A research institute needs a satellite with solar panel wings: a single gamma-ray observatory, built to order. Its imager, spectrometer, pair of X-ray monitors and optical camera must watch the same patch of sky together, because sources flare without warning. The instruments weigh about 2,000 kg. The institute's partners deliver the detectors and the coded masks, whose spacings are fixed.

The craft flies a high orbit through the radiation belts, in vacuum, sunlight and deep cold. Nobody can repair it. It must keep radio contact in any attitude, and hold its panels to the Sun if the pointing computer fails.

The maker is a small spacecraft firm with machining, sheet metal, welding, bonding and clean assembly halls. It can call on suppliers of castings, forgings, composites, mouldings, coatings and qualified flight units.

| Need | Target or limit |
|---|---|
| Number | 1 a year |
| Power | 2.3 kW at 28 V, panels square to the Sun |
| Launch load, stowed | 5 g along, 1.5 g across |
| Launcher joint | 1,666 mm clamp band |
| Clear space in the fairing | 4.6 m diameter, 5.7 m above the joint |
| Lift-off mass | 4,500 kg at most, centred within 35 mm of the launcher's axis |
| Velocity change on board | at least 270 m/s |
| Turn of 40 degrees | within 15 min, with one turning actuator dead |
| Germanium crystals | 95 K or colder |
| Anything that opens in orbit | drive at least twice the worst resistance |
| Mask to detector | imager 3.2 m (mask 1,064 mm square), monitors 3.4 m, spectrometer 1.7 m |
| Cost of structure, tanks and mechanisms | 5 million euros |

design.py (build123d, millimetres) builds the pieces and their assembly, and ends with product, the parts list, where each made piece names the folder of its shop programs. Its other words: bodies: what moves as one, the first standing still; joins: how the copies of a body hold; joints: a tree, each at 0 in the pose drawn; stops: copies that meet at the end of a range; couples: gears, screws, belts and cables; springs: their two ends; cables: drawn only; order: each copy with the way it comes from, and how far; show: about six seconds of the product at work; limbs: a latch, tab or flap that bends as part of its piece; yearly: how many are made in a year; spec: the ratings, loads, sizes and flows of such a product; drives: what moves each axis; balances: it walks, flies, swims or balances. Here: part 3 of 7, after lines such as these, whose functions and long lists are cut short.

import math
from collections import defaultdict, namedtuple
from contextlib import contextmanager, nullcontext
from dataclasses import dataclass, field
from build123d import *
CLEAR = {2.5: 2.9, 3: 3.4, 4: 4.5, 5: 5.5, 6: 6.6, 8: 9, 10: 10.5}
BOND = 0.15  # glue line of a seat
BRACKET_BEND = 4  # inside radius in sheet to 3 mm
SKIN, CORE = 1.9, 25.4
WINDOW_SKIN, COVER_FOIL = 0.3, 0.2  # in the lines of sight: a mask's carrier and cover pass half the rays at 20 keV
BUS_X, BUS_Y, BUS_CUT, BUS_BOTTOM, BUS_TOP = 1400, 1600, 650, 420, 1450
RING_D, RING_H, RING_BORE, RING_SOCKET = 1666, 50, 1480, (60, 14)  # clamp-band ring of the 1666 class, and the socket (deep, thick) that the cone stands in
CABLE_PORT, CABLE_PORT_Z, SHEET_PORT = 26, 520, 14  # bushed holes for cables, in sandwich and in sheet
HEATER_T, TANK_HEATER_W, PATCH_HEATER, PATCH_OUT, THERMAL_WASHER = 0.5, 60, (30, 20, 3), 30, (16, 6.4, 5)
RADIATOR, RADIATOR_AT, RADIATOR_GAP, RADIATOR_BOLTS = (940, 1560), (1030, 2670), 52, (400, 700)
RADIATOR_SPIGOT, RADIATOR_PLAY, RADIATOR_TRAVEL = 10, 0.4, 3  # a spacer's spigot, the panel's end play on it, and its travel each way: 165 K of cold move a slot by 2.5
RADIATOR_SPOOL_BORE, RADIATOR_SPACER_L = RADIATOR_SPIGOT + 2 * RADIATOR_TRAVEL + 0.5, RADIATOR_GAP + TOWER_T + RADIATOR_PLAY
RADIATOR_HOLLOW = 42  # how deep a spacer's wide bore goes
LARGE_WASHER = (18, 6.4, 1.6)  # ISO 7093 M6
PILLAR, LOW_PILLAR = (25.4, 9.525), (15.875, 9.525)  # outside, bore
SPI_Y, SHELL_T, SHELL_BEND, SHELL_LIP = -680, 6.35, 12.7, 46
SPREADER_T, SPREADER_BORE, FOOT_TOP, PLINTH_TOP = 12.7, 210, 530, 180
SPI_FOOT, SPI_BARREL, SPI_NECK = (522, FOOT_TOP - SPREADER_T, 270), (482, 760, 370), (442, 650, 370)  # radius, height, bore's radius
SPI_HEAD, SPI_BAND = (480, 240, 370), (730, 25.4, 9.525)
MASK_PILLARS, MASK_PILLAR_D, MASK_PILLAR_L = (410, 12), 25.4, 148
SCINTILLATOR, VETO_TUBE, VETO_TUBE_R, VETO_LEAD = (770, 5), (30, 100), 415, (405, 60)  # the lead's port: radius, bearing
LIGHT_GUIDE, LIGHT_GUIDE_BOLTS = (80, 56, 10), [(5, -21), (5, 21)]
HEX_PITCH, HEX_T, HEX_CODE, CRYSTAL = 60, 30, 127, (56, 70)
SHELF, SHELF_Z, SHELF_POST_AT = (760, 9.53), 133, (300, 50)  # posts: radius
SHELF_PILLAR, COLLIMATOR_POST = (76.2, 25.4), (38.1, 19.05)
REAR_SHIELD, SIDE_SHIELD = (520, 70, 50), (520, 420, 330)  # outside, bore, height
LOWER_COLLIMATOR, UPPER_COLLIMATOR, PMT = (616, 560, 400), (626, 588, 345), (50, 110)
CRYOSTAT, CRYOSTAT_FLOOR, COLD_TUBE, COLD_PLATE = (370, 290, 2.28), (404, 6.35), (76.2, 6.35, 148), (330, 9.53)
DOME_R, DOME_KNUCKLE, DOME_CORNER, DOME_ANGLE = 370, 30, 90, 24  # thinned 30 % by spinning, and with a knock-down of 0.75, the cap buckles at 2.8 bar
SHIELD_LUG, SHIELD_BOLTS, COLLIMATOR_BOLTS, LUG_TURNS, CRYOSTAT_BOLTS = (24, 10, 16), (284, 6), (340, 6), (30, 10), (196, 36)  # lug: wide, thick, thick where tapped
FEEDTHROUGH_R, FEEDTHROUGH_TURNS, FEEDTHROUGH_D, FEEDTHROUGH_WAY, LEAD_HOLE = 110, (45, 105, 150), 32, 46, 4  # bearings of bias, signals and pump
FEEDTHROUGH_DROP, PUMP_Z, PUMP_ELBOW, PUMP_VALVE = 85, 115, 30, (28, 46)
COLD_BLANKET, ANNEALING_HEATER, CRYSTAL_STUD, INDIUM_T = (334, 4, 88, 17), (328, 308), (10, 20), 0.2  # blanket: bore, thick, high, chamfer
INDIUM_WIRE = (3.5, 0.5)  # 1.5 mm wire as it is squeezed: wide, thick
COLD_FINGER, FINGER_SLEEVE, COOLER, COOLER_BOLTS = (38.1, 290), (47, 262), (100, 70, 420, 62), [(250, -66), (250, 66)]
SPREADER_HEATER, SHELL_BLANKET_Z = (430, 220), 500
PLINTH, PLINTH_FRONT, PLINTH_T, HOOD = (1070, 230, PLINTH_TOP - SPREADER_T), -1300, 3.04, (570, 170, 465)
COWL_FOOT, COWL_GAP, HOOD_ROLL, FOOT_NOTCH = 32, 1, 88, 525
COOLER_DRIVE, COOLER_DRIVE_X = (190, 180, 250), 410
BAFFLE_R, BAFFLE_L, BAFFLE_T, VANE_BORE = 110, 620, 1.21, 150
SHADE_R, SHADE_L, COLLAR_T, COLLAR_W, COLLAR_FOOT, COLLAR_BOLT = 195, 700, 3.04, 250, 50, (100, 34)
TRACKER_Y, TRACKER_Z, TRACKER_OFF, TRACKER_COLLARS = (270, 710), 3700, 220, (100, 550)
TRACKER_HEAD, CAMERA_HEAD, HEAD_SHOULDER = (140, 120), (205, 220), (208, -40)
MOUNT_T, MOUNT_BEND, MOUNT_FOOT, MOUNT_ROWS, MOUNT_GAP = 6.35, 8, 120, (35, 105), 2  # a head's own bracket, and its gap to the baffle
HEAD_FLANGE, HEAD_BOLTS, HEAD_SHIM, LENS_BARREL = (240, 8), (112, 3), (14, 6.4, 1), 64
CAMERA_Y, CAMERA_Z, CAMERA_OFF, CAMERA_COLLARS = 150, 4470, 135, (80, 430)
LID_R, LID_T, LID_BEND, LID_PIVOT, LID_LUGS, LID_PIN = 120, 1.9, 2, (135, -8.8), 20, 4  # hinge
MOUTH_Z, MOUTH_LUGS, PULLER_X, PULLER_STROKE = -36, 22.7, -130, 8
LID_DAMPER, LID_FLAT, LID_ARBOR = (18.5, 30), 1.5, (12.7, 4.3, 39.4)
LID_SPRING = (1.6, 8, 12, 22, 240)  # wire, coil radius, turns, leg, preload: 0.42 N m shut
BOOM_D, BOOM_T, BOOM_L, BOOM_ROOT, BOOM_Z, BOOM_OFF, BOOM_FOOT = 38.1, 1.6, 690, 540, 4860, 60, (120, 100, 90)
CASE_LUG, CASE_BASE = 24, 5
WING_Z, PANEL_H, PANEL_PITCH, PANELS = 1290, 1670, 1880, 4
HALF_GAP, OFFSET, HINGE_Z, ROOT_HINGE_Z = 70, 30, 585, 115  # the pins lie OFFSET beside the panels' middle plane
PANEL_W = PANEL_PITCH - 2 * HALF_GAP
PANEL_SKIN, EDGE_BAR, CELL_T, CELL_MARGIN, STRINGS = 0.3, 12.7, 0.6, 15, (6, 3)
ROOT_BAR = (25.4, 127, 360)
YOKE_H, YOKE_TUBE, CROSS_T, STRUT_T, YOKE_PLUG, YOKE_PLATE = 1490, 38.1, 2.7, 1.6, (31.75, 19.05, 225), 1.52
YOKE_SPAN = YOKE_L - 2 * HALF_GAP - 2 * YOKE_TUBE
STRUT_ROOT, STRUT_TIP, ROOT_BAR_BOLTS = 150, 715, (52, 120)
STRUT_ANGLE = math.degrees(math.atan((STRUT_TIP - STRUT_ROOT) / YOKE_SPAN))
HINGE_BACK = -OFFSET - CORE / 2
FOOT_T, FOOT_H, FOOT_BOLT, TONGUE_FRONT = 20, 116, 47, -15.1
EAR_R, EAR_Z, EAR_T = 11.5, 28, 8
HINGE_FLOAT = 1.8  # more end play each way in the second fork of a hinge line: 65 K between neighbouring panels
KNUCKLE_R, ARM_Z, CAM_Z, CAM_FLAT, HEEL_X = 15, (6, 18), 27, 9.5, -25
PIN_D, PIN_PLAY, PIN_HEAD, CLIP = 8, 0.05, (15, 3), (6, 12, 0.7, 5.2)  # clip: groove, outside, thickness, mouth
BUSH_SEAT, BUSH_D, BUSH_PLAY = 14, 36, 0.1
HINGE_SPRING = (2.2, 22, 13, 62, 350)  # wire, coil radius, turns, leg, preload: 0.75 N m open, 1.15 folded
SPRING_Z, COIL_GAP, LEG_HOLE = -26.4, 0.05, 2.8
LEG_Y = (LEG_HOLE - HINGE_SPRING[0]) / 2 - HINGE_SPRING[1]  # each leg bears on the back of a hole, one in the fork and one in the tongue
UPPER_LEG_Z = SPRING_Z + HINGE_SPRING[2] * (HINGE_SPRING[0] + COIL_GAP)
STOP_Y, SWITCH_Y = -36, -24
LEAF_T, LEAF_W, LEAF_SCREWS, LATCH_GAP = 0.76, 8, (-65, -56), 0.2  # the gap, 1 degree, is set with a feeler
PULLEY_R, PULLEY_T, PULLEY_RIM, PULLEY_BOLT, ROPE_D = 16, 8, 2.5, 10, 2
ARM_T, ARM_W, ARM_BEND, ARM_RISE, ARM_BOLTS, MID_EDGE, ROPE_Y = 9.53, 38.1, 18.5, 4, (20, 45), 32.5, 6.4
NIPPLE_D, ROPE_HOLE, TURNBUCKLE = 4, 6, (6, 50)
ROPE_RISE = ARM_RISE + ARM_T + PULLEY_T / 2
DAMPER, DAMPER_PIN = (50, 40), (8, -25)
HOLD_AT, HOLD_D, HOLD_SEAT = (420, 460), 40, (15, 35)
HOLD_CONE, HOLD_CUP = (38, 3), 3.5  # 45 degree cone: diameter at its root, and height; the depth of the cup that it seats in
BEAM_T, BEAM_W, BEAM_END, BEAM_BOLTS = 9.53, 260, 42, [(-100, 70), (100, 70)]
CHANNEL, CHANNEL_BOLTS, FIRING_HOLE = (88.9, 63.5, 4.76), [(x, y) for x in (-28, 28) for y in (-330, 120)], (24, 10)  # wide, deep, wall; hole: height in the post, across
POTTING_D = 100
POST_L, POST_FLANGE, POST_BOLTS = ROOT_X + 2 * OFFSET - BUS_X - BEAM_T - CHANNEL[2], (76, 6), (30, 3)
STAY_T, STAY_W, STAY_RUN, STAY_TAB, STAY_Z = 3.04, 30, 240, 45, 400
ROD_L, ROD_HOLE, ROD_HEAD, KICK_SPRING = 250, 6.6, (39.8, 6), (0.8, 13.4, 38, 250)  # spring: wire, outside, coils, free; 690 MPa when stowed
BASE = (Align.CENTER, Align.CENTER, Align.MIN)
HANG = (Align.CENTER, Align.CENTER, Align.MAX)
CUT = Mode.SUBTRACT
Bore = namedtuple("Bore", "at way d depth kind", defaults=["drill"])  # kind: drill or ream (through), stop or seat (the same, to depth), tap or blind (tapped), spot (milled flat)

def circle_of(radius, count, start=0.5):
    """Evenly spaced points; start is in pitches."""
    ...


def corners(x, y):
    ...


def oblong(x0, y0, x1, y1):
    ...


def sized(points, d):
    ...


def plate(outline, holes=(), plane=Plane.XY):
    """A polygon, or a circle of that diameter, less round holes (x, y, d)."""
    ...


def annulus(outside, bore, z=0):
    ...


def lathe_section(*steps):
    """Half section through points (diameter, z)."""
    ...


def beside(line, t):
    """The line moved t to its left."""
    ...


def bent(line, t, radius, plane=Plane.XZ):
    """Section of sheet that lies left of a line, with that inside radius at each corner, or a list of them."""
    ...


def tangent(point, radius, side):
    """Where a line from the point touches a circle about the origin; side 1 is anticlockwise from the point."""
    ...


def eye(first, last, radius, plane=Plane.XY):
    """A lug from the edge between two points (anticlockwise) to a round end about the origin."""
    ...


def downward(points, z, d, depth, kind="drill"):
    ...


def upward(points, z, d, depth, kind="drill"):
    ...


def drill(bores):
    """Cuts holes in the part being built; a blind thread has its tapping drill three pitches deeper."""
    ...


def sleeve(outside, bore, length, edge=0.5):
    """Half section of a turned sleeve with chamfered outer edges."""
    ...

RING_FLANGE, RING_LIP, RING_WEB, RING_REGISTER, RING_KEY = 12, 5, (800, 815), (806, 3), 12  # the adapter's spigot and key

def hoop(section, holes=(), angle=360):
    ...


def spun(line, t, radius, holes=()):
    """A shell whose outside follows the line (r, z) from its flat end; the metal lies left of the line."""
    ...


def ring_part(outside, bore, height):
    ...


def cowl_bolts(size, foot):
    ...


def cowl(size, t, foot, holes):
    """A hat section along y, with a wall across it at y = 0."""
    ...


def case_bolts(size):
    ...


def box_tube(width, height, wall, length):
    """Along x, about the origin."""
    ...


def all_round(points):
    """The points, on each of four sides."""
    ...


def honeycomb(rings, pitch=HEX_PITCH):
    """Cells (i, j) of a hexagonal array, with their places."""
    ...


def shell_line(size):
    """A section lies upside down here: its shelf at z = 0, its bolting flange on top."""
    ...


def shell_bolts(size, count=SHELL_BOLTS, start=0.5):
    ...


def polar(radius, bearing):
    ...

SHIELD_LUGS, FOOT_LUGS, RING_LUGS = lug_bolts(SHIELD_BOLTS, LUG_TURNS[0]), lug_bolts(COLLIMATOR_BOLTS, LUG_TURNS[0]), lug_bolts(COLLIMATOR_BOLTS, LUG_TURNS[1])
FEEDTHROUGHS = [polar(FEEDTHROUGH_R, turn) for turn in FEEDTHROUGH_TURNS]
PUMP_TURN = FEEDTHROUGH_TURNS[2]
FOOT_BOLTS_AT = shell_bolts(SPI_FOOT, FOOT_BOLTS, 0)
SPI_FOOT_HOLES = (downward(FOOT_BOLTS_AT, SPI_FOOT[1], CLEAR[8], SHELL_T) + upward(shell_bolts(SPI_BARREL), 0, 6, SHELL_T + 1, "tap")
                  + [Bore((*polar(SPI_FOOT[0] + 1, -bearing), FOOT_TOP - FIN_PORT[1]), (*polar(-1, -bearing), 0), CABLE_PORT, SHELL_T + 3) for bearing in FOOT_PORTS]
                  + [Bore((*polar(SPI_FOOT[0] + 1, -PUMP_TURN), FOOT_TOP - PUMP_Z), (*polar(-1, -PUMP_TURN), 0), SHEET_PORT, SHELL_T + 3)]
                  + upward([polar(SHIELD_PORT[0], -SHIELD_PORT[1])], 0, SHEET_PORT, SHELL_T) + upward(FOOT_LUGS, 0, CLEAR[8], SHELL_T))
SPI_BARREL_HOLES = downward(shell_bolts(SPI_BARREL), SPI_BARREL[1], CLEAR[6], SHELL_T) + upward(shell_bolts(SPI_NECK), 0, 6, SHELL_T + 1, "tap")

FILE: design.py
SPI_NECK_HOLES = (downward(shell_bolts(SPI_NECK), SPI_NECK[1], CLEAR[6], SHELL_T) + upward(circle_of(*MASK_PILLARS), 0, CLEAR[6], SHELL_T)
                  + upward([polar(VETO_LEAD[0], -VETO_LEAD[1])], 0, SHEET_PORT, SHELL_T))
VETO_TUBE_BOLTS = all_round([(VETO_TUBE_R + x, y) for x, y in LIGHT_GUIDE_BOLTS])
SPI_HEAD_HOLES = (upward(circle_of(*MASK_PILLARS), 0, CLEAR[6], SHELL_T) + upward([polar(*VETO_LEAD)], 0, SHEET_PORT, SHELL_T)
                  + upward(VETO_TUBE_BOLTS, 0, 4, SHELL_T, "tap"))
SPI_HEAD_LINE = [(SPI_HEAD[2], 0), (SPI_HEAD[0], 0), SPI_HEAD[:2]]
SPI_BAND_SECTION = oblong(SPI_BARREL[0] + BOND, 0, SPI_BARREL[0] + BOND + SPI_BAND[2], SPI_BAND[1])


def make_spectrometer_foot():
    return spun(shell_line(SPI_FOOT), SHELL_T, SHELL_BEND, SPI_FOOT_HOLES)


def make_spectrometer_barrel():
    return spun(shell_line(SPI_BARREL), SHELL_T, SHELL_BEND, SPI_BARREL_HOLES)


def make_spectrometer_neck():
    return spun(shell_line(SPI_NECK), SHELL_T, SHELL_BEND, SPI_NECK_HOLES)


def make_spectrometer_head():
    return spun(SPI_HEAD_LINE, SHELL_T, SHELL_BEND, SPI_HEAD_HOLES)


def make_spectrometer_band():
    return hoop(SPI_BAND_SECTION)


MASK_PILLAR_HOLES = upward([(0, 0)], 0, 6, 18, "blind") + downward([(0, 0)], MASK_PILLAR_L, 6, 18, "blind")


def make_mask_pillar():
    with BuildPart() as pillar:
        Cylinder(MASK_PILLAR_D / 2, MASK_PILLAR_L, align=BASE)
        drill(MASK_PILLAR_HOLES)
    return pillar.part


MASK_BLOCKS = [at for (i, j), at in honeycomb(6).items() if (i + 20 * j) % HEX_CODE in {k * k % HEX_CODE for k in range(1, HEX_CODE)}]


def make_mask_block():
    """One of 63 tungsten blocks in 127 cells, a hexagonal uniformly redundant array. Each is bonded by itself on top of the carrier, so that cold strains no glue line."""
    with BuildPart() as block:
        with BuildSketch():
            RegularPolygon(HEX_PITCH / 2 - 0.5, 6, major_radius=False, rotation=30)
        extrude(amount=HEX_T)
    return block.part


def make_spectrometer_cover():
    """Thermal foil over the mask."""
    return flat(2 * SPI_HEAD[0], COVER_FOIL)


def make_plastic_scintillator():
    """Under the mask; it vetoes what the mask itself gives off."""
    return flat(*SCINTILLATOR)


def make_veto_photomultiplier():
    """Four read the plastic scintillator. Each stands on its light guide, which is screwed down over the plate's rim and coupled to it by optical silicone; the plate has 1 mm to grow."""
    with BuildPart() as unit:
        Box(*LIGHT_GUIDE, align=BASE)
        Cylinder(VETO_TUBE[0] / 2, VETO_TUBE[1], align=BASE)
        drill(upward([(-VETO_TUBE_R, 0)], 0, SCINTILLATOR[0] + 2, SCINTILLATOR[1]) + upward(LIGHT_GUIDE_BOLTS, 0, CLEAR[4], LIGHT_GUIDE[2]))
    return unit.part


def make_germanium_crystal():
    """Its stud is drawn down on the cold plate by a nut, so that it can be changed; the terminals are in the stud's end."""
    with BuildPart() as capsule:
        with BuildSketch():
            RegularPolygon(CRYSTAL[0] / 2, 6, major_radius=False, rotation=30)
        extrude(amount=CRYSTAL[1])
        Cylinder(CRYSTAL_STUD[0] / 2, CRYSTAL_STUD[1], align=HANG)
    return capsule.part


def shield(size, blocks, rows, lugs, holes=()):
    """A ring of bismuth germanate blocks with their photomultipliers. The blocks lie on silicone cushions in an aluminium housing, which expands with what it is
    bolted to. lugs: their bolts, their underside and their height."""
    outside, bore, height = size
    with BuildPart() as ring:
        with BuildSketch():
            RegularPolygon(outside / 2, blocks, major_radius=False, rotation=180 / blocks)
            Circle(bore / 2, mode=CUT)
        extrude(amount=height)
        with Locations(*[Rot(0, 0, 360 * k / blocks) * Pos(outside / 2, 0, height * (row + 0.5) / rows) * Rot(0, 90, 0) for k in range(blocks) for row in range(rows)]):
            Cylinder(min(PMT[0], height - 6) / 2, PMT[1], align=BASE)
        for bolts, z, t in lugs:
            with Locations(*[Pos(x, y, z) * Rot(0, 0, math.degrees(math.atan2(y, x))) for x, y in bolts]):
                Cylinder(SHIELD_LUG[0] / 2, t, align=BASE)
                Box(math.hypot(*bolts[0]) - outside / 2 + 5, SHIELD_LUG[0], t, align=(Align.MAX, Align.CENTER, Align.MIN))
        drill(holes)
    return ring.part


REAR_SHIELD_HOLES = (upward(FEEDTHROUGHS, 0, FEEDTHROUGH_WAY, REAR_SHIELD[2]) + upward(SHIELD_LUGS, 0, CLEAR[8], REAR_SHIELD[2])
                     + downward(circle_of(*CRYOSTAT_BOLTS), REAR_SHIELD[2], 4, 9, "blind"))
LOWER_COLLIMATOR_HOLES = upward(FOOT_LUGS, 0, CLEAR[8], SHIELD_LUG[1]) + downward(RING_LUGS, LOWER_COLLIMATOR[2], 8, SHIELD_LUG[2], "tap")


def make_rear_shield():
    return shield(REAR_SHIELD, 18, 1, [(SHIELD_LUGS, 0, REAR_SHIELD[2])], REAR_SHIELD_HOLES)


def make_side_shield():
    return shield(SIDE_SHIELD, 18, 3, [(SHIELD_LUGS, 0, SHIELD_LUG[1])], upward(SHIELD_LUGS, 0, CLEAR[8], SHIELD_LUG[1]))


def make_lower_collimator():
    return shield(LOWER_COLLIMATOR, 18, 3, [(FOOT_LUGS, 0, SHIELD_LUG[1]), (RING_LUGS, LOWER_COLLIMATOR[2] - SHIELD_LUG[2], SHIELD_LUG[2])], LOWER_COLLIMATOR_HOLES)


def make_upper_collimator():
    return shield(UPPER_COLLIMATOR, 18, 3, [(RING_LUGS, 0, SHIELD_LUG[1])], upward(RING_LUGS, 0, CLEAR[8], SHIELD_LUG[1]))


SHELF_POSTS, SHIELD_Z = corners(*polar(*SHELF_POST_AT)), SHELF_Z + SHELF[1]
SHELF_PILLAR_L, COLLIMATOR_POST_L = SHELF_Z - SPREADER_T, FOOT_TOP - SHELL_T - SHIELD_Z
CRYOSTAT_Z = SHIELD_Z + REAR_SHIELD[2]
SHELF_HOLES = downward(SHIELD_LUGS, SHELF[1], 8, SHELF[1], "tap")


def make_shield_shelf():
    with BuildPart() as shelf:
        extrude(plate(SHELF[0], [(0, 0, REAR_SHIELD[1]), *sized(FEEDTHROUGHS, FEEDTHROUGH_WAY), *sized(SHELF_POSTS, CLEAR[8])]), SHELF[1])
        drill(SHELF_HOLES)
    return shelf.part


def make_shelf_pillar():
    """Broad, so that it does not rock at 1.5 g across; the spreader under it keeps its load off the bench's core."""
    return ring_part(*SHELF_PILLAR, SHELF_PILLAR_L)


def make_collimator_post():
    """Stands over a shelf pillar, and props the foot's shelf under the collimator's rings; the foot only bears on it."""
    return ring_part(*COLLIMATOR_POST, COLLIMATOR_POST_L)


def make_cryostat_floor():
    return flat(*CRYOSTAT_FLOOR, [(0, 0, FINGER_SLEEVE[0] + 1), *sized(FEEDTHROUGHS, FEEDTHROUGH_D + 2 * BOND), *sized(circle_of(*CRYOSTAT_BOLTS), CLEAR[4])])


DOME_DEPTH, CAP_LIP = (CRYOSTAT[0] / 2 - DOME_CORNER) * math.tan(math.radians(DOME_ANGLE)), CRYOSTAT[1] - CRYOSTAT[2]
CRYOSTAT_LINE = [(0, 0), (DOME_CORNER, 0), (CRYOSTAT[0] / 2, DOME_DEPTH), (CRYOSTAT[0] / 2, CAP_LIP), (CRYOSTAT_FLOOR[0] / 2, CAP_LIP)]
CRYOSTAT_BENDS = [DOME_R, DOME_KNUCKLE, BRACKET_BEND]
CRYOSTAT_HOLES = downward(circle_of(*CRYOSTAT_BOLTS), CRYOSTAT[1], CLEAR[4], CRYOSTAT[2])


def make_cryostat_cap():
    """With floor, cold tube and cold plate it makes a tight chamber, which is pumped out for tests on the ground."""
    return spun(CRYOSTAT_LINE, CRYOSTAT[2], CRYOSTAT_BENDS, CRYOSTAT_HOLES)


def feedthrough_section(bore):
    """z = 0 is the floor's underside; the neck runs down through shield and shelf, so that its end stands free."""
    d, top = FEEDTHROUGH_D, 2 * CRYOSTAT_FLOOR[1]
    return lathe_section((bore, -FEEDTHROUGH_DROP), (d, -FEEDTHROUGH_DROP), (d, -3), (d + 10, -3), (d + 10, 0), (d, 0), (d, top), (bore, top))


def make_cryostat_feedthrough():
    with BuildPart() as feedthrough:
        revolve(feedthrough_section(0), Axis.Z)
    return feedthrough.part


def make_signal_feedthrough():
    return make_cryostat_feedthrough()


PUMP_ELBOW_HOLES = [Bore((PUMP_ELBOW / 2 + 2, 0, PUMP_Z - CRYOSTAT_Z), (-1, 0, 0), 10, 13, "tap")]


def make_pump_elbow():
    """Its side port, toward +x, takes the pump-out valve."""
    with BuildPart() as elbow:
        revolve(feedthrough_section(10), Axis.Z)
        with Locations((0, 0, PUMP_Z - CRYOSTAT_Z)):
            Box(PUMP_ELBOW + 4, PUMP_ELBOW, PUMP_ELBOW)
        drill(PUMP_ELBOW_HOLES + downward([(0, 0)], 0, 12, CRYOSTAT_Z - PUMP_Z + 7))
    return elbow.part


def make_pump_valve():
    """Its stem is screwed into the elbow through the foot's wall; the valve and its hose flange stand outside."""
    (d, length), stem = PUMP_VALVE, SHEET_PORT - 0.2
    wall = SPI_FOOT[0] + 2 - FEEDTHROUGH_R - PUMP_ELBOW_HOLES[0].at[0]
    with BuildPart() as valve:
        revolve(lathe_section((7, -10), (10, -10), (10, 0), (stem, 0), (stem, wall), (d, wall), (d, wall + length), (0, wall + length), (0, wall), (7, wall)), Axis.Z)
    return valve.part


def make_cold_tube():
    """Laminate carries the cold plate and leaks 0.6 W. With 1.8 W through the blankets, 0.5 W along the leads and 0.6 W from the preamplifiers
    the load is 3.5 W, of the 8 W that the coolers lift at 80 K."""
    return ring_part(COLD_TUBE[0], COLD_TUBE[0] - 2 * COLD_TUBE[1], COLD_TUBE[2])


CRYSTALS = list(honeycomb(2).values())
OUTER_CRYSTALS = [at for at in CRYSTALS if any(at)]
MIDDLE_LEAD = (0, 2 * HEX_PITCH / math.sqrt(3))  # the middle crystal's leads leave its top, and go down between its neighbours
HEATER_LEAD = polar(ANNEALING_HEATER[1] / 2 - 9, PUMP_TURN)
LEAD_HOLES = sized([MIDDLE_LEAD, HEATER_LEAD], LEAD_HOLE)
COLD_FINGER_HOLES = downward([(0, 0)], 0, CRYSTAL_STUD[0], 14, "blind")


def make_cold_plate():
    return flat(*COLD_PLATE, sized(CRYSTALS, CLEAR[CRYSTAL_STUD[0]]) + LEAD_HOLES)


def make_annealing_heater():
    return ring_part(*ANNEALING_HEATER, HEATER_T)


def make_plate_blanket():
    """Under the cold plate."""
    return flat(COLD_BLANKET[0], COLD_BLANKET[1], [(0, 0, COLD_TUBE[0] + 1), *sized(OUTER_CRYSTALS, 2 * CRYSTAL_STUD[0]), *LEAD_HOLES])


def make_crystal_blanket():
    bore, t, height, edge = COLD_BLANKET
    top = COLD_PLATE[1] + height
    inside = [(0, top), (bore / 2 - edge, top), (bore / 2, top - edge), (bore / 2, -t)]
    with BuildPart() as blanket:
        revolve(plate(inside + beside(inside, t)[::-1], plane=Plane.XZ), Axis.Z)
    return blanket.part


def make_indium_foil():
    """Cold flows as the finger is screwed onto the middle crystal's stud: it conducts, and seals that hole."""
    return ring_part(COLD_FINGER[0], CLEAR[CRYSTAL_STUD[0]], INDIUM_T)


def make_cryostat_seal():
    """Indium wire, laid close inside the cap's screws, which centre it and flatten it to a third; it is renewed whenever the cap has been off."""
    outside = 2 * CRYOSTAT_BOLTS[0] - CLEAR[4]
    return ring_part(outside, outside - 2 * INDIUM_WIRE[0], INDIUM_WIRE[1])


def make_finger_sleeve():
    return ring_part(FINGER_SLEEVE[0], COLD_FINGER[0] + 2 * BOND, FINGER_SLEEVE[1])


def make_cold_finger():
    """Joint, finger and four 12 mm braids make 1 K/W: the crystals stand at 84 K."""
    with BuildPart() as finger:
        Cylinder(COLD_FINGER[0] / 2, COLD_FINGER[1], align=HANG)
        drill(COLD_FINGER_HOLES)
    return finger.part


SPREADER_HOLES = downward(all_round(COOLER_BOLTS), SPREADER_T, 6, SPREADER_T, "tap")

def make_heat_spreader():
    """The coolers are screwed to it, and the foot and the plinth stand on it: it leads their 360 W out with a drop of 30 K. With the drives' and the shields'
    100 W, that leaves at 280 K: 390 W from the 1.3 m2 of hood, plinth, drives and the foot's front half, and 70 W through the blankets. A plate for heat pipes"""
    half, front = PLINTH[0] / 2 + COWL_FOOT, PLINTH_FRONT - SPI_Y
    with BuildPart() as spreader:
        with BuildSketch():
            Circle(SPI_FOOT[0] + SHELL_LIP)
            Polygon(*oblong(-half, front, half, front + PLINTH[1]), align=None)
            Circle(SPREADER_BORE / 2, mode=CUT)
        extrude(amount=SPREADER_T)
        drill(SPREADER_HOLES + upward(FOOT_BOLTS_AT + SHELF_POSTS, 0, CLEAR[8], SPREADER_T)
              + upward([(x, front + y) for x, y in PLINTH_BOLTS], 0, CLEAR[6], SPREADER_T))
    return spreader.part


def make_spreader_heater():
    """With the coolers off, its two circuits keep them and the shields above -20 C."""
    return ring_part(*SPREADER_HEATER, HEATER_T)


def make_stirling_cooler():
    """Compressor and displacer along x, the cold tip toward the spectrometer's axis."""
    d, tip, tail, height = COOLER
    with BuildPart() as cooler:
        outline = [(tip, 0), (tip, 10), (tip + 70, 10), (tip + 70, 32), (tip + 140, 32), (tip + 140, d / 2), (tail - 15, d / 2), (tail, d / 2 - 15), (tail, 0)]
        revolve(plate(outline, plane=Plane.XY.offset(height)), Axis((0, 0, height), (1, 0, 0)))
        x, y = COOLER_BOLTS[1]
        extrude(plate(oblong(x - 30, -y - 12, x + 30, y + 12), sized(COOLER_BOLTS, CLEAR[6])), CASE_BASE)
        extrude(plate(oblong(x - 30, -30, x + 30, 30)), height - 20)
    return cooler.part


def foot_notch(height):
    """Where the spectrometer's foot stands in a top of that height."""
    return downward([(0, SPI_Y - PLINTH_FRONT)], height, 2 * FOOT_NOTCH, PLINTH_T)


PLINTH_BOLTS = cowl_bolts(PLINTH, COWL_FOOT)
COOLER_DRIVE_AT = [Pos(s * COOLER_DRIVE_X, COOLER_DRIVE[1] / 2 + 5) for s in (-1, 1)]
COOLER_DRIVE_BOLTS = [tuple((at * Pos(x, y)).position)[:2] for at in COOLER_DRIVE_AT for x, y in case_bolts(COOLER_DRIVE)]


def make_radiator_plinth():
    return cowl(PLINTH, PLINTH_T, COWL_FOOT, upward(PLINTH_BOLTS, 0, CLEAR[6], PLINTH_T) + foot_notch(PLINTH[2]) + downward(COOLER_DRIVE_BOLTS, PLINTH[2], CLEAR[6], PLINTH_T))


def make_radiator_hood():
    """One smooth sheet between the cooler drives: it rises over the plinth's front, and is rolled back to the spectrometer's foot."""
    width, depth, height = HOOD
    with BuildPart() as hood:
        extrude(bent([(0, COWL_GAP), (0, height - PLINTH_T), (depth, height - PLINTH_T)], PLINTH_T, HOOD_ROLL, Plane.YZ), width / 2, both=True)
        drill(foot_notch(height))
    return hood.part


def make_hood_cheek():
    """Closes an end of the hood; welded to it and to the plinth, it leads the heat up."""
    with BuildPart() as cheek:
        with BuildSketch() as outline:
            Rectangle(HOOD[1], HOOD[2] - PLINTH_T - PLINTH[2], align=Align.MIN)
            fillet(outline.vertices().group_by(Axis.Y)[-1].sort_by(Axis.X)[0], HOOD_ROLL)
        extrude(amount=PLINTH_T)
    return cheek.part


# ---------------------------------------------------------------- baffles, camera cover and booms
BAFFLE_BORE = 2 * (BAFFLE_R - BAFFLE_T)
SHADE_LINE = [(VANE_BORE / 2, 0), (BAFFLE_R, 0), (SHADE_R, SHADE_L)]


def make_baffle_tube():
    return ring_part(2 * BAFFLE_R, BAFFLE_BORE, BAFFLE_L)


def make_baffle_vane():
    return ring_part(BAFFLE_BORE - 2 * BOND, VANE_BORE, COLLAR_T)


def make_tracker_shade():
    return spun(SHADE_LINE, BAFFLE_T, BRACKET_BEND)


def wall_bracket(off, t, bend, foot, rows, holes):
    """A round-ended shelf about the origin; its foot hangs on a wall at x = -off, with two bolts in each row."""
    with BuildPart() as bracket:
        extrude(bent([(0, t), (-off, t), (-off, -foot)], t, bend), COLLAR_W / 2, both=True)
        with BuildSketch():
            Circle(COLLAR_W / 2)
            Rectangle(COLLAR_W, COLLAR_W, align=(Align.MAX, Align.CENTER), mode=CUT)
        extrude(amount=t)
        drill(holes + [Bore((-off, s * COLLAR_BOLT[0], -z), (1, 0, 0), CLEAR[6], t) for s in (-1, 1) for z in rows])
    return bracket.part


def collar(off):
    """Holds a baffle, and nothing else."""
    return wall_bracket(off, COLLAR_T, BRACKET_BEND, COLLAR_FOOT, COLLAR_BOLT[1:], upward([(0, 0)], 0, 2 * (BAFFLE_R + BOND), COLLAR_T))


def make_tracker_collar():
    return collar(TRACKER_OFF)


def make_camera_collar():
    return collar(CAMERA_OFF)


MOUNT_Z = -MOUNT_GAP - MOUNT_T
HEAD_Z = MOUNT_Z - HEAD_SHIM[2]
MOUNT_HOLES = downward(circle_of(*HEAD_BOLTS, 0), MOUNT_T, 6, MOUNT_T, "tap")


def head_mount(off):
    """The camera's 12 kg at 5 g bend it with 50 MPa."""
    return wall_bracket(off, MOUNT_T, MOUNT_BEND, MOUNT_FOOT, MOUNT_ROWS, MOUNT_HOLES + upward([(0, 0)], 0, LENS_BARREL + 4, MOUNT_T))


def make_tracker_bracket():
    return head_mount(TRACKER_OFF)


def make_camera_bracket():
    return head_mount(CAMERA_OFF)


def make_head_shim():
    """Peeled to align a head: a leaf of 0.05 tilts it by one minute of arc."""
    return ring_part(*HEAD_SHIM)


def optical_head(d, length):
    """Bolted under its bracket on three shims, its lens looking up into the baffle, which it does not touch. It comes off downward."""
    flange, under = HEAD_FLANGE[0], HEAD_Z - HEAD_FLANGE[1]
    with BuildPart() as head:
        revolve(lathe_section((0, 16), (50, 12), (50, 30), (LENS_BARREL, 30), (LENS_BARREL, HEAD_Z), (flange, HEAD_Z), (flange, under), (HEAD_SHOULDER[0], under),
                              (d, HEAD_SHOULDER[1]), (d, 10 - length), (d - 20, -length), (0, -length)), Axis.Z)
        drill(upward(circle_of(*HEAD_BOLTS, 0), under, CLEAR[6], HEAD_FLANGE[1]))
    return head.part


def make_star_tracker():
    return optical_head(*TRACKER_HEAD)


def make_optical_camera():
    return optical_head(*CAMERA_HEAD)


LID_STOP = LID_PIVOT[0] + LID_SPRING[1] + LID_SPRING[0] / 2
PULLER_Z = LID_T + 2.5
MOUTH_HOLES = [Bore((LID_PIVOT[0], -MOUTH_LUGS - LID_T, LID_PIVOT[1]), (0, 1, 0), LID_PIN + 0.2, 2 * (MOUTH_LUGS + LID_T))]


def flatted(play, plane):
    """Section of the damper's shaft, its flat toward +x."""
    with BuildSketch(plane) as sketch:
        Circle(LID_PIN / 2 + play)
        with Locations((LID_FLAT + play, 0)):
            Rectangle(LID_PIN, 2 * LID_PIN, align=(Align.MIN, Align.CENTER), mode=CUT)
    return sketch.sketch


def make_camera_mouth():
    """Bonded round the baffle: two lugs for the cover's shaft, a stop between them, and a tab for the pin puller. z = 0 is the baffle's rim."""
    x, z = LID_PIVOT
    floor, back = MOUTH_Z + LID_T, LID_STOP - LID_BEND - LID_T
    with BuildPart() as mouth:
        extrude(plate(2 * LID_R, plane=Plane.XY.offset(MOUTH_Z)), LID_T)
        extrude(plate(oblong(0, -MOUTH_LUGS + LID_BEND + LID_T, back, MOUTH_LUGS - LID_BEND - LID_T), plane=Plane.XY.offset(MOUTH_Z)), LID_T)
        extrude(bent([(MOUTH_LUGS, z + 6), (MOUTH_LUGS, floor), (-MOUTH_LUGS, floor), (-MOUTH_LUGS, z + 6)], LID_T, LID_BEND, Plane.YZ.offset(x - 11)), 17)
        extrude(bent([(LID_STOP, 2 * z - LID_T), (LID_STOP, floor), (x - 11, floor)], LID_T, LID_BEND), 12, both=True)
        extrude(bent([(-LID_R + 4, floor), (PULLER_X, floor), (PULLER_X, PULLER_Z + 13)], LID_T, LID_BEND), 14, both=True)
        drill(MOUTH_HOLES + upward([(0, 0)], MOUTH_Z, 2 * (BAFFLE_R + BOND), LID_T) + [Bore((PULLER_X, 0, PULLER_Z), (-1, 0, 0), 10.2, LID_T)])
    return mouth.part


def make_camera_cover():
    x, z = LID_PIVOT
    with BuildPart() as lid:
        extrude(plate(2 * LID_R), LID_T)
        extrude(plate(oblong(0, -LID_LUGS + LID_BEND + LID_T, x, LID_LUGS - LID_BEND - LID_T)), LID_T)
        extrude(bent([(-LID_LUGS, z - 6), (-LID_LUGS, 0), (LID_LUGS, 0), (LID_LUGS, z - 6)], LID_T, LID_BEND, Plane.YZ.offset(x - 8)), 14)
        extrude(plate(oblong(x - 2, -13, x + 8, 13)), LID_T, mode=CUT)
        extrude(flatted(BOND, Plane((x, 0, z), x_dir=(1, 0, 0), z_dir=(0, 1, 0))), LID_LUGS + LID_T, both=True, mode=CUT)
    return lid.part


def make_cover_damper_case():
    """Slows the cover to 3 s, so that it meets its stop gently."""
    with BuildPart() as case:
        extrude(plate(LID_DAMPER[0]), LID_DAMPER[1])
        drill(upward([(0, 0)], 0, LID_PIN, 12))
    return case.part


def make_cover_damper_shaft():
    """Also the cover's hinge pin."""
    with BuildPart() as shaft:
        extrude(flatted(-0.03, Plane.XY.offset(12)), -2 * (MOUTH_LUGS + LID_T) - 14)
    return shaft.part


def make_spring_arbor():
    return ring_part(*LID_ARBOR)


def torsion_spring(size, turn):
    """The first leg comes in along +x at z = 0; the second leaves turned by that angle."""
    wire, radius, turns, leg, _ = size
    rise = (turns + turn / 360) * (wire + COIL_GAP)
    with BuildPart() as spring:
        extrude(annulus(2 * radius + wire, 2 * radius - wire, -wire / 2), rise + wire)
        with Locations(Pos(0, -radius) * Rot(0, -90, 0), Rot(0, 0, turn) * Pos(0, -radius, rise) * Rot(0, 90, 0)):
            Cylinder(wire / 2 - 0.01, leg, align=BASE)
    return spring.part


def make_cover_spring():
    return torsion_spring(LID_SPRING, 90)


def make_puller_case():
    """Along +z from the shoulder that seats on the tab."""
    with BuildPart() as case:
        revolve(lathe_section((5.1, -7), (10, -7), (10, 0), (24, 0), (24, 40), (0, 40), (0, 24), (5.1, 24)), Axis.Z)
    return case.part


def make_puller_pin():
    with BuildPart() as pin:
        revolve(lathe_section((0, 24 - PULLER_STROKE), (5, 24 - PULLER_STROKE), (5, -16.5), (4, -17), (0, -17)), Axis.Z)
    return pin.part


def make_boom_foot():
    """A channel on the wall at z = 0; the boom passes both flanges along x."""
    length, width, height = BOOM_FOOT
    with BuildPart() as foot:
        extrude(bent([(-length / 2, height), (-length / 2, 0), (length / 2, 0), (length / 2, height)], COLLAR_T, BRACKET_BEND), width / 2, both=True)
        drill(upward(BOOM_BOLTS, 0, CLEAR[6], COLLAR_T) + [Bore((-length / 2, 0, BOOM_OFF), (1, 0, 0), BOOM_D + 2 * BOND, length)])
    return foot.part


BOOM_BOLTS = [(0, -35), (0, 35)]


def make_boom():
    return ring_part(BOOM_D, BOOM_D - 2 * BOOM_T, BOOM_L)


def make_fine_sun_sensor():
    """Its socket takes the boom's tip at z = 0."""
    with BuildPart() as sensor:
        with Locations((0, -30, -40)):
            Box(240, 180, 100, align=BASE)
        fillet(sensor.edges(), 6)
        drill(downward([(0, 0)], 0, BOOM_D + 2 * BOND, 40))
    return sensor.part


def make_coarse_sun_sensor():
    with BuildPart() as sensor:
        revolve(lathe_section((0, 0), (BOOM_D + 2 * BOND, 0), (BOOM_D + 2 * BOND, -30), (50, -30), (76, -10), (76, 40), (50, 60), (0, 60)), Axis.Z)
    return sensor.part


def make_radiator_spacer():
    """Titanium, so that the radiator draws little heat from the tower. Its spigot takes the screw's preload, and the radiator slides between shoulder and washer."""
    (outside, bore), d, top = PILLAR, RADIATOR_SPIGOT, RADIATOR_SPACER_L
    with BuildPart() as spacer:
        revolve(lathe_section((bore, 0), (outside, 0), (outside, RADIATOR_GAP), (d, RADIATOR_GAP), (d, top - 0.3), (d - 0.6, top), (CLEAR[6], top),
                              (CLEAR[6], RADIATOR_HOLLOW + 0.3 * (bore - CLEAR[6])), (bore, RADIATOR_HOLLOW)), Axis.Z)
    return spacer.part


def make_large_washer():
    return ring_part(*LARGE_WASHER)


# ---------------------------------------------------------------- wing hinge
FOOT_FACE = HALF_GAP - FOOT_T
ARM_MID, LEAF_Z = sum(ARM_Z) / 2, EAR_Z - LEAF_W / 2
FLOATING_FORK_HOLES = [*(Bore((-HALF_GAP, -OFFSET, z), (1, 0, 0), CLEAR[6], FOOT_T) for z in (-FOOT_BOLT, FOOT_BOLT)),
                       Bore((-HALF_GAP, STOP_Y, ARM_MID), (1, 0, 0), 5, FOOT_T, "tap"), Bore((-HALF_GAP, SWITCH_Y, ARM_MID), (1, 0, 0), 6, FOOT_T, "tap"),
                       Bore((-HALF_GAP, LEG_Y, SPRING_Z), (1, 0, 0), LEG_HOLE, FOOT_T)]
FORK_HOLES = FLOATING_FORK_HOLES + [Bore((x, EAR_R, LEAF_Z), (0, -1, 0), 2.5, 7, "blind") for x in LEAF_SCREWS]
TONGUE_HOLES = [*(Bore((HALF_GAP, -OFFSET, z), (-1, 0, 0), CLEAR[6], FOOT_T) for z in (-FOOT_BOLT, FOOT_BOLT)),
                Bore((HALF_GAP, LEG_Y, UPPER_LEG_Z), (-1, 0, 0), LEG_HOLE, FOOT_T)]


def hinge_fork(end_play, holes):
    """Bolts to the inner link; carries the pin and the stop screw. Both fittings of a line are set on one long mandrel while they are tightened."""
    with BuildPart() as fork:
        extrude(plate(oblong(-HALF_GAP, HINGE_BACK, -FOOT_FACE, EAR_R)), FOOT_H / 2, both=True)
        for z in (EAR_Z + end_play, -EAR_Z - EAR_T):
            extrude(eye((-FOOT_FACE, EAR_R), (-FOOT_FACE, HINGE_BACK), EAR_R, Plane.XY.offset(z)), EAR_T - end_play)
        drill(holes + upward([(0, 0)], -FOOT_H / 2, PIN_D, FOOT_H))
    return fork.part


def make_hinge_fork():
    """Locates the outer link along the pin, and so carries the line's latch and its switch: here the cam stays under the leaf at any temperature."""
    return hinge_fork(0, FORK_HOLES)


def make_floating_fork():
    """Lets its tongue slide along the pin, as the links warm and cool."""
    return hinge_fork(HINGE_FLOAT, FLOATING_FORK_HOLES)


def make_hinge_tongue():
    """Bolts to the outer link. Its heel meets the stop screw, and the latch drops behind the step of its cam."""
    root, heel = (FOOT_FACE - 12, TONGUE_FRONT), (HEEL_X, SWITCH_Y + 6)
    with BuildPart() as tongue:
        extrude(plate(oblong(FOOT_FACE, HINGE_BACK, HALF_GAP, TONGUE_FRONT)), FOOT_H / 2, both=True)
        with BuildSketch(Plane.XY.offset(ARM_Z[0])) as arm:
            Polygon((HALF_GAP, HINGE_BACK), (HALF_GAP, TONGUE_FRONT), root, tangent(root, KNUCKLE_R, 1), tangent(heel, KNUCKLE_R, -1), heel, (HEEL_X, HINGE_BACK), align=None)
            Circle(KNUCKLE_R)
            fillet(arm.vertices().sort_by_distance(root)[0], 12)
        extrude(amount=ARM_Z[1] - ARM_Z[0])
        with BuildSketch(Plane.XY.offset(ARM_Z[1])):
            Circle(KNUCKLE_R)
            with Locations((0, CAM_FLAT)):
                RectangleRounded(2 * KNUCKLE_R, KNUCKLE_R, 2, align=(Align.MAX, Align.MIN), mode=CUT)
        extrude(amount=CAM_Z - ARM_Z[1])
        drill(TONGUE_HOLES + upward([(0, 0)], 0, BUSH_SEAT, CAM_Z))
    return tongue.part


def make_hinge_bush():
    """Dry bearing, thrust faces and the spring's arbor in one; bonded into the tongue, its bore and ends filmed with molybdenum disulphide."""
    end, seat = EAR_Z - BUSH_PLAY, BUSH_SEAT - 0.05
    with BuildPart() as bush:
        revolve(lathe_section((PIN_D, -end), (BUSH_D - 1, -end), (BUSH_D, 0.5 - end), (BUSH_D, ARM_Z[0]), (seat, ARM_Z[0]), (seat, end - 0.6), (seat - 0.8, end), (PIN_D, end)), Axis.Z)
    return bush.part


CLIP_Z = -EAR_Z - EAR_T - 0.1 - CLIP[2]


def make_hinge_pin():
    d, top, tip = PIN_D - PIN_PLAY, EAR_Z + EAR_T, CLIP_Z - 3
    with BuildPart() as pin:
        revolve(lathe_section((0, tip), (d - 1.6, tip), (d, tip + 0.8), (d, top), (PIN_HEAD[0], top), (PIN_HEAD[0], top + PIN_HEAD[1] - 0.5),
                              (PIN_HEAD[0] - 1, top + PIN_HEAD[1]), (0, top + PIN_HEAD[1])), Axis.Z)
        extrude(annulus(PIN_D, CLIP[0], CLIP_Z - 0.05), CLIP[2] + 0.1, mode=CUT)
    return pin.part


def make_pin_clip():
    with BuildPart() as clip:
        extrude(annulus(CLIP[1], CLIP[0]), CLIP[2])
        extrude(plate(oblong(0, -CLIP[3] / 2, CLIP[1], CLIP[3] / 2)), CLIP[2], mode=CUT)
    return clip.part


def make_hinge_spring():
    return torsion_spring(HINGE_SPRING, 0)


def make_latch_leaf():
    """Rides on the cam, and props against its step when the hinge is open. Lift its tip to fold the wing."""
    with BuildPart() as leaf:
        extrude(plate(oblong(-HALF_GAP, -LEAF_W / 2, -LATCH_GAP, LEAF_W / 2), [(x, 0, CLEAR[2.5]) for x in LEAF_SCREWS]), LEAF_T)
    return leaf.part


def plunger_switch(reach):
    with BuildPart() as switch:
        revolve(lathe_section((0, -12), (6, -12), (6, 0), (9, 0), (9, reach - 5), (3, reach - 5), (3, reach), (0, reach)), Axis.Z)
    return switch.part


def make_latch_switch():
    """Pressed by the tongue's heel."""
    return plunger_switch(FOOT_FACE + HEEL_X)


def make_separation_switch():
    """Reaches down to the separation plane, where a pad on the launcher's adapter holds it open."""
    return plunger_switch(RING_H - RING_FLANGE)


# ---------------------------------------------------------------- cable loops and damper
PULLEY_BOLTS = [(-PULLEY_BOLT, 0), (PULLEY_BOLT, 0)]
ROPE_GROOVE = 2.5


def nipple_seats(radius):
    """A nipple swaged on the rope is staked into the seat that stays under the wrap."""
    return [Bore((0, s * (radius + PULLEY_RIM), PULLEY_T / 2), (0, -s, 0), NIPPLE_D, 7, "stop") for s in (-1, 1)]


PULLEY_HOLES = upward(PULLEY_BOLTS, 0, 4, PULLEY_T, "tap") + nipple_seats(PULLEY_R)
ROOT_PULLEY_HOLES = upward(PULLEY_BOLTS, 0, CLEAR[4], PULLEY_T) + nipple_seats(2 * PULLEY_R)


def pulley(radius, holes):
    with BuildPart() as wheel:
        revolve(sleeve(2 * (radius + PULLEY_RIM), 0, PULLEY_T), Axis.Z)
        extrude(annulus(4 * radius, 2 * radius - ROPE_D, (PULLEY_T - ROPE_GROOVE) / 2), ROPE_GROOVE, mode=CUT)
        drill(holes)
    return wheel.part


def make_pulley():
    return pulley(PULLEY_R, PULLEY_HOLES)


def make_root_pulley():
    """Twice the size: panel 1 turns 180 degrees while the yoke turns 90."""
    return pulley(2 * PULLEY_R, ROOT_PULLEY_HOLES)


def make_turnbuckle():
    """One in each strand, so that a loop's tension and its timing are both set: after a first folding, with all hinges on their stops, both strands are drawn
    to 350, 280, 210 and 140 N from the root outward, alike within 10 N. That is more than half of what each loop holds back, so that no strand goes slack."""
    return ring_part(TURNBUCKLE[0], ROPE_D + 0.8, TURNBUCKLE[1])


def pulley_arm(drop):
    """Holds a pulley on a hinge's axis, past the end of an edge at x = HALF_GAP; its screws lie drop further in."""
    top, knee = ARM_RISE + ARM_T, HALF_GAP - 2 * ARM_T - ARM_BEND - 2
    with BuildPart() as arm:
        extrude(bent([(HALF_GAP, -drop - ARM_BOLTS[1] - 12), (HALF_GAP, top), (knee, top)], ARM_T, ARM_BEND, Plane.XZ.offset(OFFSET)), ARM_W / 2, both=True)
        extrude(eye((knee, -OFFSET - ARM_W / 2), (knee, ARM_W / 2 - OFFSET), PULLEY_R + 2, Plane.XY.offset(ARM_RISE)), ARM_T)
        drill(downward(PULLEY_BOLTS, top, CLEAR[4], ARM_T) + [Bore((HALF_GAP, -OFFSET, -drop - z), (-1, 0, 0), CLEAR[6], ARM_T) for z in ARM_BOLTS])
    return arm.part


YOKE_DROP = (PANEL_H - YOKE_H) / 2


def make_pulley_arm():
    return pulley_arm(0)


def make_yoke_pulley_arm():
    return pulley_arm(YOKE_DROP)


DAMPER_TOP = MID_EDGE + ARM_RISE
DAMPER_HOLES = downward(PULLEY_BOLTS, DAMPER_TOP, 4, 12, "tap")


def make_damper_case():
    """On the root axis, at the wing's own height."""
    with BuildPart() as case:
        extrude(plate(DAMPER[0], plane=Plane.XY.offset(DAMPER_TOP)), -DAMPER[1])
        drill(DAMPER_HOLES + upward([(0, 0)], DAMPER_TOP - DAMPER[1], 10.05, 20))
    return case.part


def make_damper_lever():
    """The damper's shaft and crank; the crank's pin sits in the yoke."""
    d, z = DAMPER_PIN
    with BuildPart() as lever:
        extrude(plate(10, plane=Plane.XY.offset(z)), DAMPER_TOP - DAMPER[1] + 20 - z)
        extrude(eye((HALF_GAP, OFFSET - 7), (HALF_GAP, OFFSET + 7), 10, Plane.XY.offset(z)), 6, both=True)
        with Locations(Pos(HALF_GAP, OFFSET, z) * Rot(0, 90, 0)):
            Cylinder(d / 2 - 0.05, 16, align=BASE)
    return lever.part


# ---------------------------------------------------------------- root, yoke and panels
def foot_bolts(height):
    return [s * height + z for s in (-1, 1) for z in (-FOOT_BOLT, FOOT_BOLT)]


def across(heights, x, d, depth, kind="drill", y=0):
    return [Bore((x, y, z), (1, 0, 0), d, depth, kind) for z in heights]


MID_BOLTS = [MID_EDGE - z for z in ARM_BOLTS]
ROPE_Z = MID_EDGE + ROPE_RISE
ROOT_BAR_HOLES = (across(foot_bolts(ROOT_HINGE_Z) + MID_BOLTS, 0, 6, ROOT_BAR[0], "tap")
                  + [Bore((0, y, z), (1, 0, 0), CLEAR[6], ROOT_BAR[0]) for y, z in corners(*ROOT_BAR_BOLTS)])
YOKE_ROOT_HOLES = (across(foot_bolts(ROOT_HINGE_Z), 0, 6, 14, "blind") + across([ROPE_Z], 0, ROPE_HOLE, YOKE_TUBE, y=ROPE_Y)
                   + across([DAMPER_PIN[1]], 0, DAMPER_PIN[0], YOKE_TUBE, "ream"))
YOKE_END_BOLTS = [HINGE_Z - FOOT_BOLT, HINGE_Z + FOOT_BOLT] + [YOKE_H / 2 - z for z in ARM_BOLTS]
CROSS_BAR_HOLES = ([Bore((YOKE_TUBE, 0, s * z), (-1, 0, 0), CLEAR[6], CROSS_T) for s in (-1, 1) for z in YOKE_END_BOLTS]
                   + across([ROPE_Z], 0, ROPE_HOLE, YOKE_TUBE, y=ROPE_Y))
YOKE_PLUG_HOLES = across([z - YOKE_H / 2 for z in YOKE_END_BOLTS], -YOKE_PLUG[0] / 2, 6, YOKE_PLUG[0], "tap")
EDGE_BAR_HOLES = across(foot_bolts(HINGE_Z) + MID_BOLTS + [s * (PANEL_H / 2 - z) for s in (-1, 1) for z in ARM_BOLTS], -EDGE_BAR / 2, 6, EDGE_BAR, "tap")
FROM_X = (Align.MIN, Align.CENTER, Align.CENTER)


def make_root_bar():
    with BuildPart() as bar:
        Box(*ROOT_BAR, align=FROM_X)
        drill(ROOT_BAR_HOLES)
    return bar.part


def make_yoke_root():
    with BuildPart() as bar:
        Box(YOKE_TUBE, CORE, ROOT_BAR[2], align=FROM_X)
        drill(YOKE_ROOT_HOLES)
    return bar.part


def make_yoke_cross_bar():
    with BuildPart() as tube:
        extrude(plate(oblong(0, -CORE / 2, YOKE_TUBE, CORE / 2)), YOKE_H / 2, both=True)
        extrude(plate(oblong(CROSS_T, CROSS_T - CORE / 2, YOKE_TUBE - CROSS_T, CORE / 2 - CROSS_T)), YOKE_H / 2, both=True, mode=CUT)
        drill(CROSS_BAR_HOLES)
    return tube.part


def make_yoke_plug():
    """End fitting, with 0.95 of play in the cross bar: its screws draw it against one wall, and paste adhesive fills the rest."""
    with BuildPart() as plug:
        Box(*YOKE_PLUG, align=HANG)
        drill(YOKE_PLUG_HOLES)
    return plug.part


STRUT_L = math.hypot(YOKE_SPAN, STRUT_TIP - STRUT_ROOT)


def make_yoke_strut():
    """Both ends are cut at the strut's slope."""
    w, lean = YOKE_TUBE / 2, YOKE_TUBE / 2 * math.tan(math.radians(STRUT_ANGLE))
    with BuildPart() as strut:
        add(box_tube(YOKE_TUBE, CORE, STRUT_T, STRUT_L + 2 * YOKE_TUBE))
        extrude(plate([(-STRUT_L / 2 - lean, -w), (STRUT_L / 2 - lean, -w), (STRUT_L / 2 + lean, w), (-STRUT_L / 2 + lean, w)]), CORE, both=True, mode=Mode.INTERSECT)
    return strut.part


def make_yoke_spine():
    return box_tube(YOKE_TUBE, CORE, STRUT_T, YOKE_SPAN)


def flat(outline, t, holes=()):
    with BuildPart() as sheet:
        extrude(plate(outline, holes), t)
    return sheet.part


STRUT_RISE = math.tan(math.radians(STRUT_ANGLE))


def make_yoke_root_plate():
    """Bonded over the root and the ends of all three struts."""
    h, reach = ROOT_BAR[2] / 2, 60
    return flat([(0, -h), (YOKE_TUBE, -h), (YOKE_TUBE + reach, -h - reach * STRUT_RISE), (YOKE_TUBE + reach, h + reach * STRUT_RISE), (YOKE_TUBE, h), (0, h)], YOKE_PLATE)


def make_yoke_corner_plate():
    reach = 70
    return flat([(YOKE_TUBE, 0), (0, 0), (-reach, -reach * STRUT_RISE), (-reach, -reach * STRUT_RISE - 55), (YOKE_TUBE, -reach * STRUT_RISE - 55)], YOKE_PLATE)


def make_yoke_tee_plate():
    w = YOKE_TUBE / 2
    return flat([(YOKE_TUBE, -3 * w), (YOKE_TUBE, 3 * w), (0, 3 * w), (-60, w), (-60, -w), (0, -3 * w)], YOKE_PLATE)


HOLD_HOLE = HOLD_D + 2 * BOND


def make_panel_skin():
    """Half of a face."""
    return flat(oblong(-PANEL_W / 2, 0, PANEL_W / 2, PANEL_H / 2), PANEL_SKIN, sized(corners(*HOLD_AT)[:2], HOLD_HOLE))


def make_panel_core():
    return flat(corners(PANEL_W / 2 - EDGE_BAR, PANEL_H / 2), CORE, sized(corners(*HOLD_AT), POTTING_D))


def make_bush_potting():
    """Leads a bush's load into both skins; 47 N m would shear the core round it by 0.24 MPa."""
    return ring_part(POTTING_D - 2 * BOND, HOLD_HOLE, CORE)


def make_panel_edge_bar():
    with BuildPart() as bar:
        Box(EDGE_BAR, CORE, PANEL_H)
        drill(EDGE_BAR_HOLES)
    return bar.part


def make_cell_blanket():
    """Strings of glass-covered cells on their insulating film, for half a panel."""
    width, height = PANEL_W - 2 * CELL_MARGIN, PANEL_H / 2 - 2 * CELL_MARGIN
    with BuildPart() as blanket:
        with BuildSketch():
            with Locations((0, PANEL_H / 4)):
                Rectangle(width, height)
        extrude(amount=CELL_T / 2)
        with BuildSketch():
            with Locations((0, PANEL_H / 4)), GridLocations(width / STRINGS[0], height / STRINGS[1], *STRINGS):
                Rectangle(width / STRINGS[0] - 4, height / STRINGS[1] - 4)
        extrude(amount=CELL_T)
        drill(upward(corners(*HOLD_AT)[:2], 0, HOLD_D + 20, CELL_T))
    return blanket.part


def hold_cone(z):
    """The end of a post or bush whose root lies at z."""
    root, height = HOLD_CONE
    return [(HOLD_D, z - (HOLD_D - root) / 2), (root - 2 * height, z + height)]


BUSH_TIP, POST_TIP = 2 * OFFSET + HOLD_CONE[1], POST_L + HOLD_CONE[1]


def make_hold_down_bush():
    """One pitch of the folded stack from cup to cone; these take the shear, and are hard anodised and dry filmed so that they part."""
    mouth = HOLD_CONE[0]
    with BuildPart() as bush:
        revolve(lathe_section((ROD_HOLE, HOLD_CUP), (mouth - 2 * HOLD_CUP, HOLD_CUP), (mouth, 0), (HOLD_D, 0), *hold_cone(2 * OFFSET), (ROD_HOLE, BUSH_TIP)), Axis.Z)
        drill(downward([(0, 0)], BUSH_TIP, *HOLD_SEAT))
    return bush.part


POST_CENTRES = [(0, -HOLD_AT[1]), (0, HOLD_AT[1])]
POST_SCREWS = [(x + a, y + b) for x, y in POST_CENTRES for a, b in circle_of(*POST_BOLTS, 0.75)]
BEAM_HOLES = downward(POST_SCREWS + [(0, STAY_Z)], BEAM_T, 6, BEAM_T, "tap")
CHANNEL_HOLES = (upward([(y, -x) for x, y in POST_SCREWS + CHANNEL_BOLTS], 0, CLEAR[6], CHANNEL[2])
                 + [Bore((y, s * CHANNEL[0] / 2, CHANNEL[2] + FIRING_HOLE[0]), (0, -s, 0), FIRING_HOLE[1], CHANNEL[2]) for _, y in POST_CENTRES for s in (-1, 1)])
CHANNEL_L = 2 * (HOLD_AT[1] + BEAM_END)
POST_HOLES = upward(circle_of(*POST_BOLTS, 0.75), 0, CLEAR[6], POST_FLANGE[1]) + [Bore((-HOLD_D / 2, 0, FIRING_HOLE[0]), (1, 0, 0), FIRING_HOLE[1], HOLD_D)]
POST_THREAD = downward([(0, 0)], POST_TIP, 24, 24, "tap")


def make_hold_down_beam():
    """Carries two posts; its upper point stands above the deck."""
    end, deck = HOLD_AT[1] + BEAM_END, BUS_TOP - WING_Z
    side = [(BEAM_END, -end), (BEAM_END, -HOLD_AT[1]), (BEAM_W / 2, 40), (BEAM_W / 2, deck), (BEAM_END, HOLD_AT[1]), (BEAM_END / 3, end)]
    with BuildPart() as beam:
        extrude(plate(side + [(-x, y) for x, y in side[::-1]], sized(BEAM_BOLTS + CHANNEL_BOLTS, CLEAR[6])), BEAM_T)
        drill(BEAM_HOLES)
    return beam.part


def make_hold_down_channel():
    """Along x, bonded and screwed to a beam, with both posts standing in it. The pair has I = 6.7e5 mm4: a post's 240 N m at 5 g make 21 MPa, and the stack sags 0.6."""
    width, depth, t = CHANNEL
    half = CHANNEL_L / 2
    with BuildPart() as channel:
        extrude(plate([(-half, 0), (half, 0), (half - depth, depth), (depth - half, depth)], plane=Plane.XZ), width / 2, both=True)
        with Locations((0, 0, t)):
            Box(CHANNEL_L, width - 2 * t, depth, align=BASE, mode=CUT)
        drill(CHANNEL_HOLES)
    return channel.part


STAY_TOP = WING_Z + STAY_Z - BUS_TOP
STAY_LINE = [(-STAY_RUN - STAY_TAB, 0), (-STAY_RUN, 0), (0, STAY_TOP - STAY_TAB + 12), (0, STAY_TOP + 12)]
STAY_BOLT = -STAY_RUN - STAY_TAB + 12
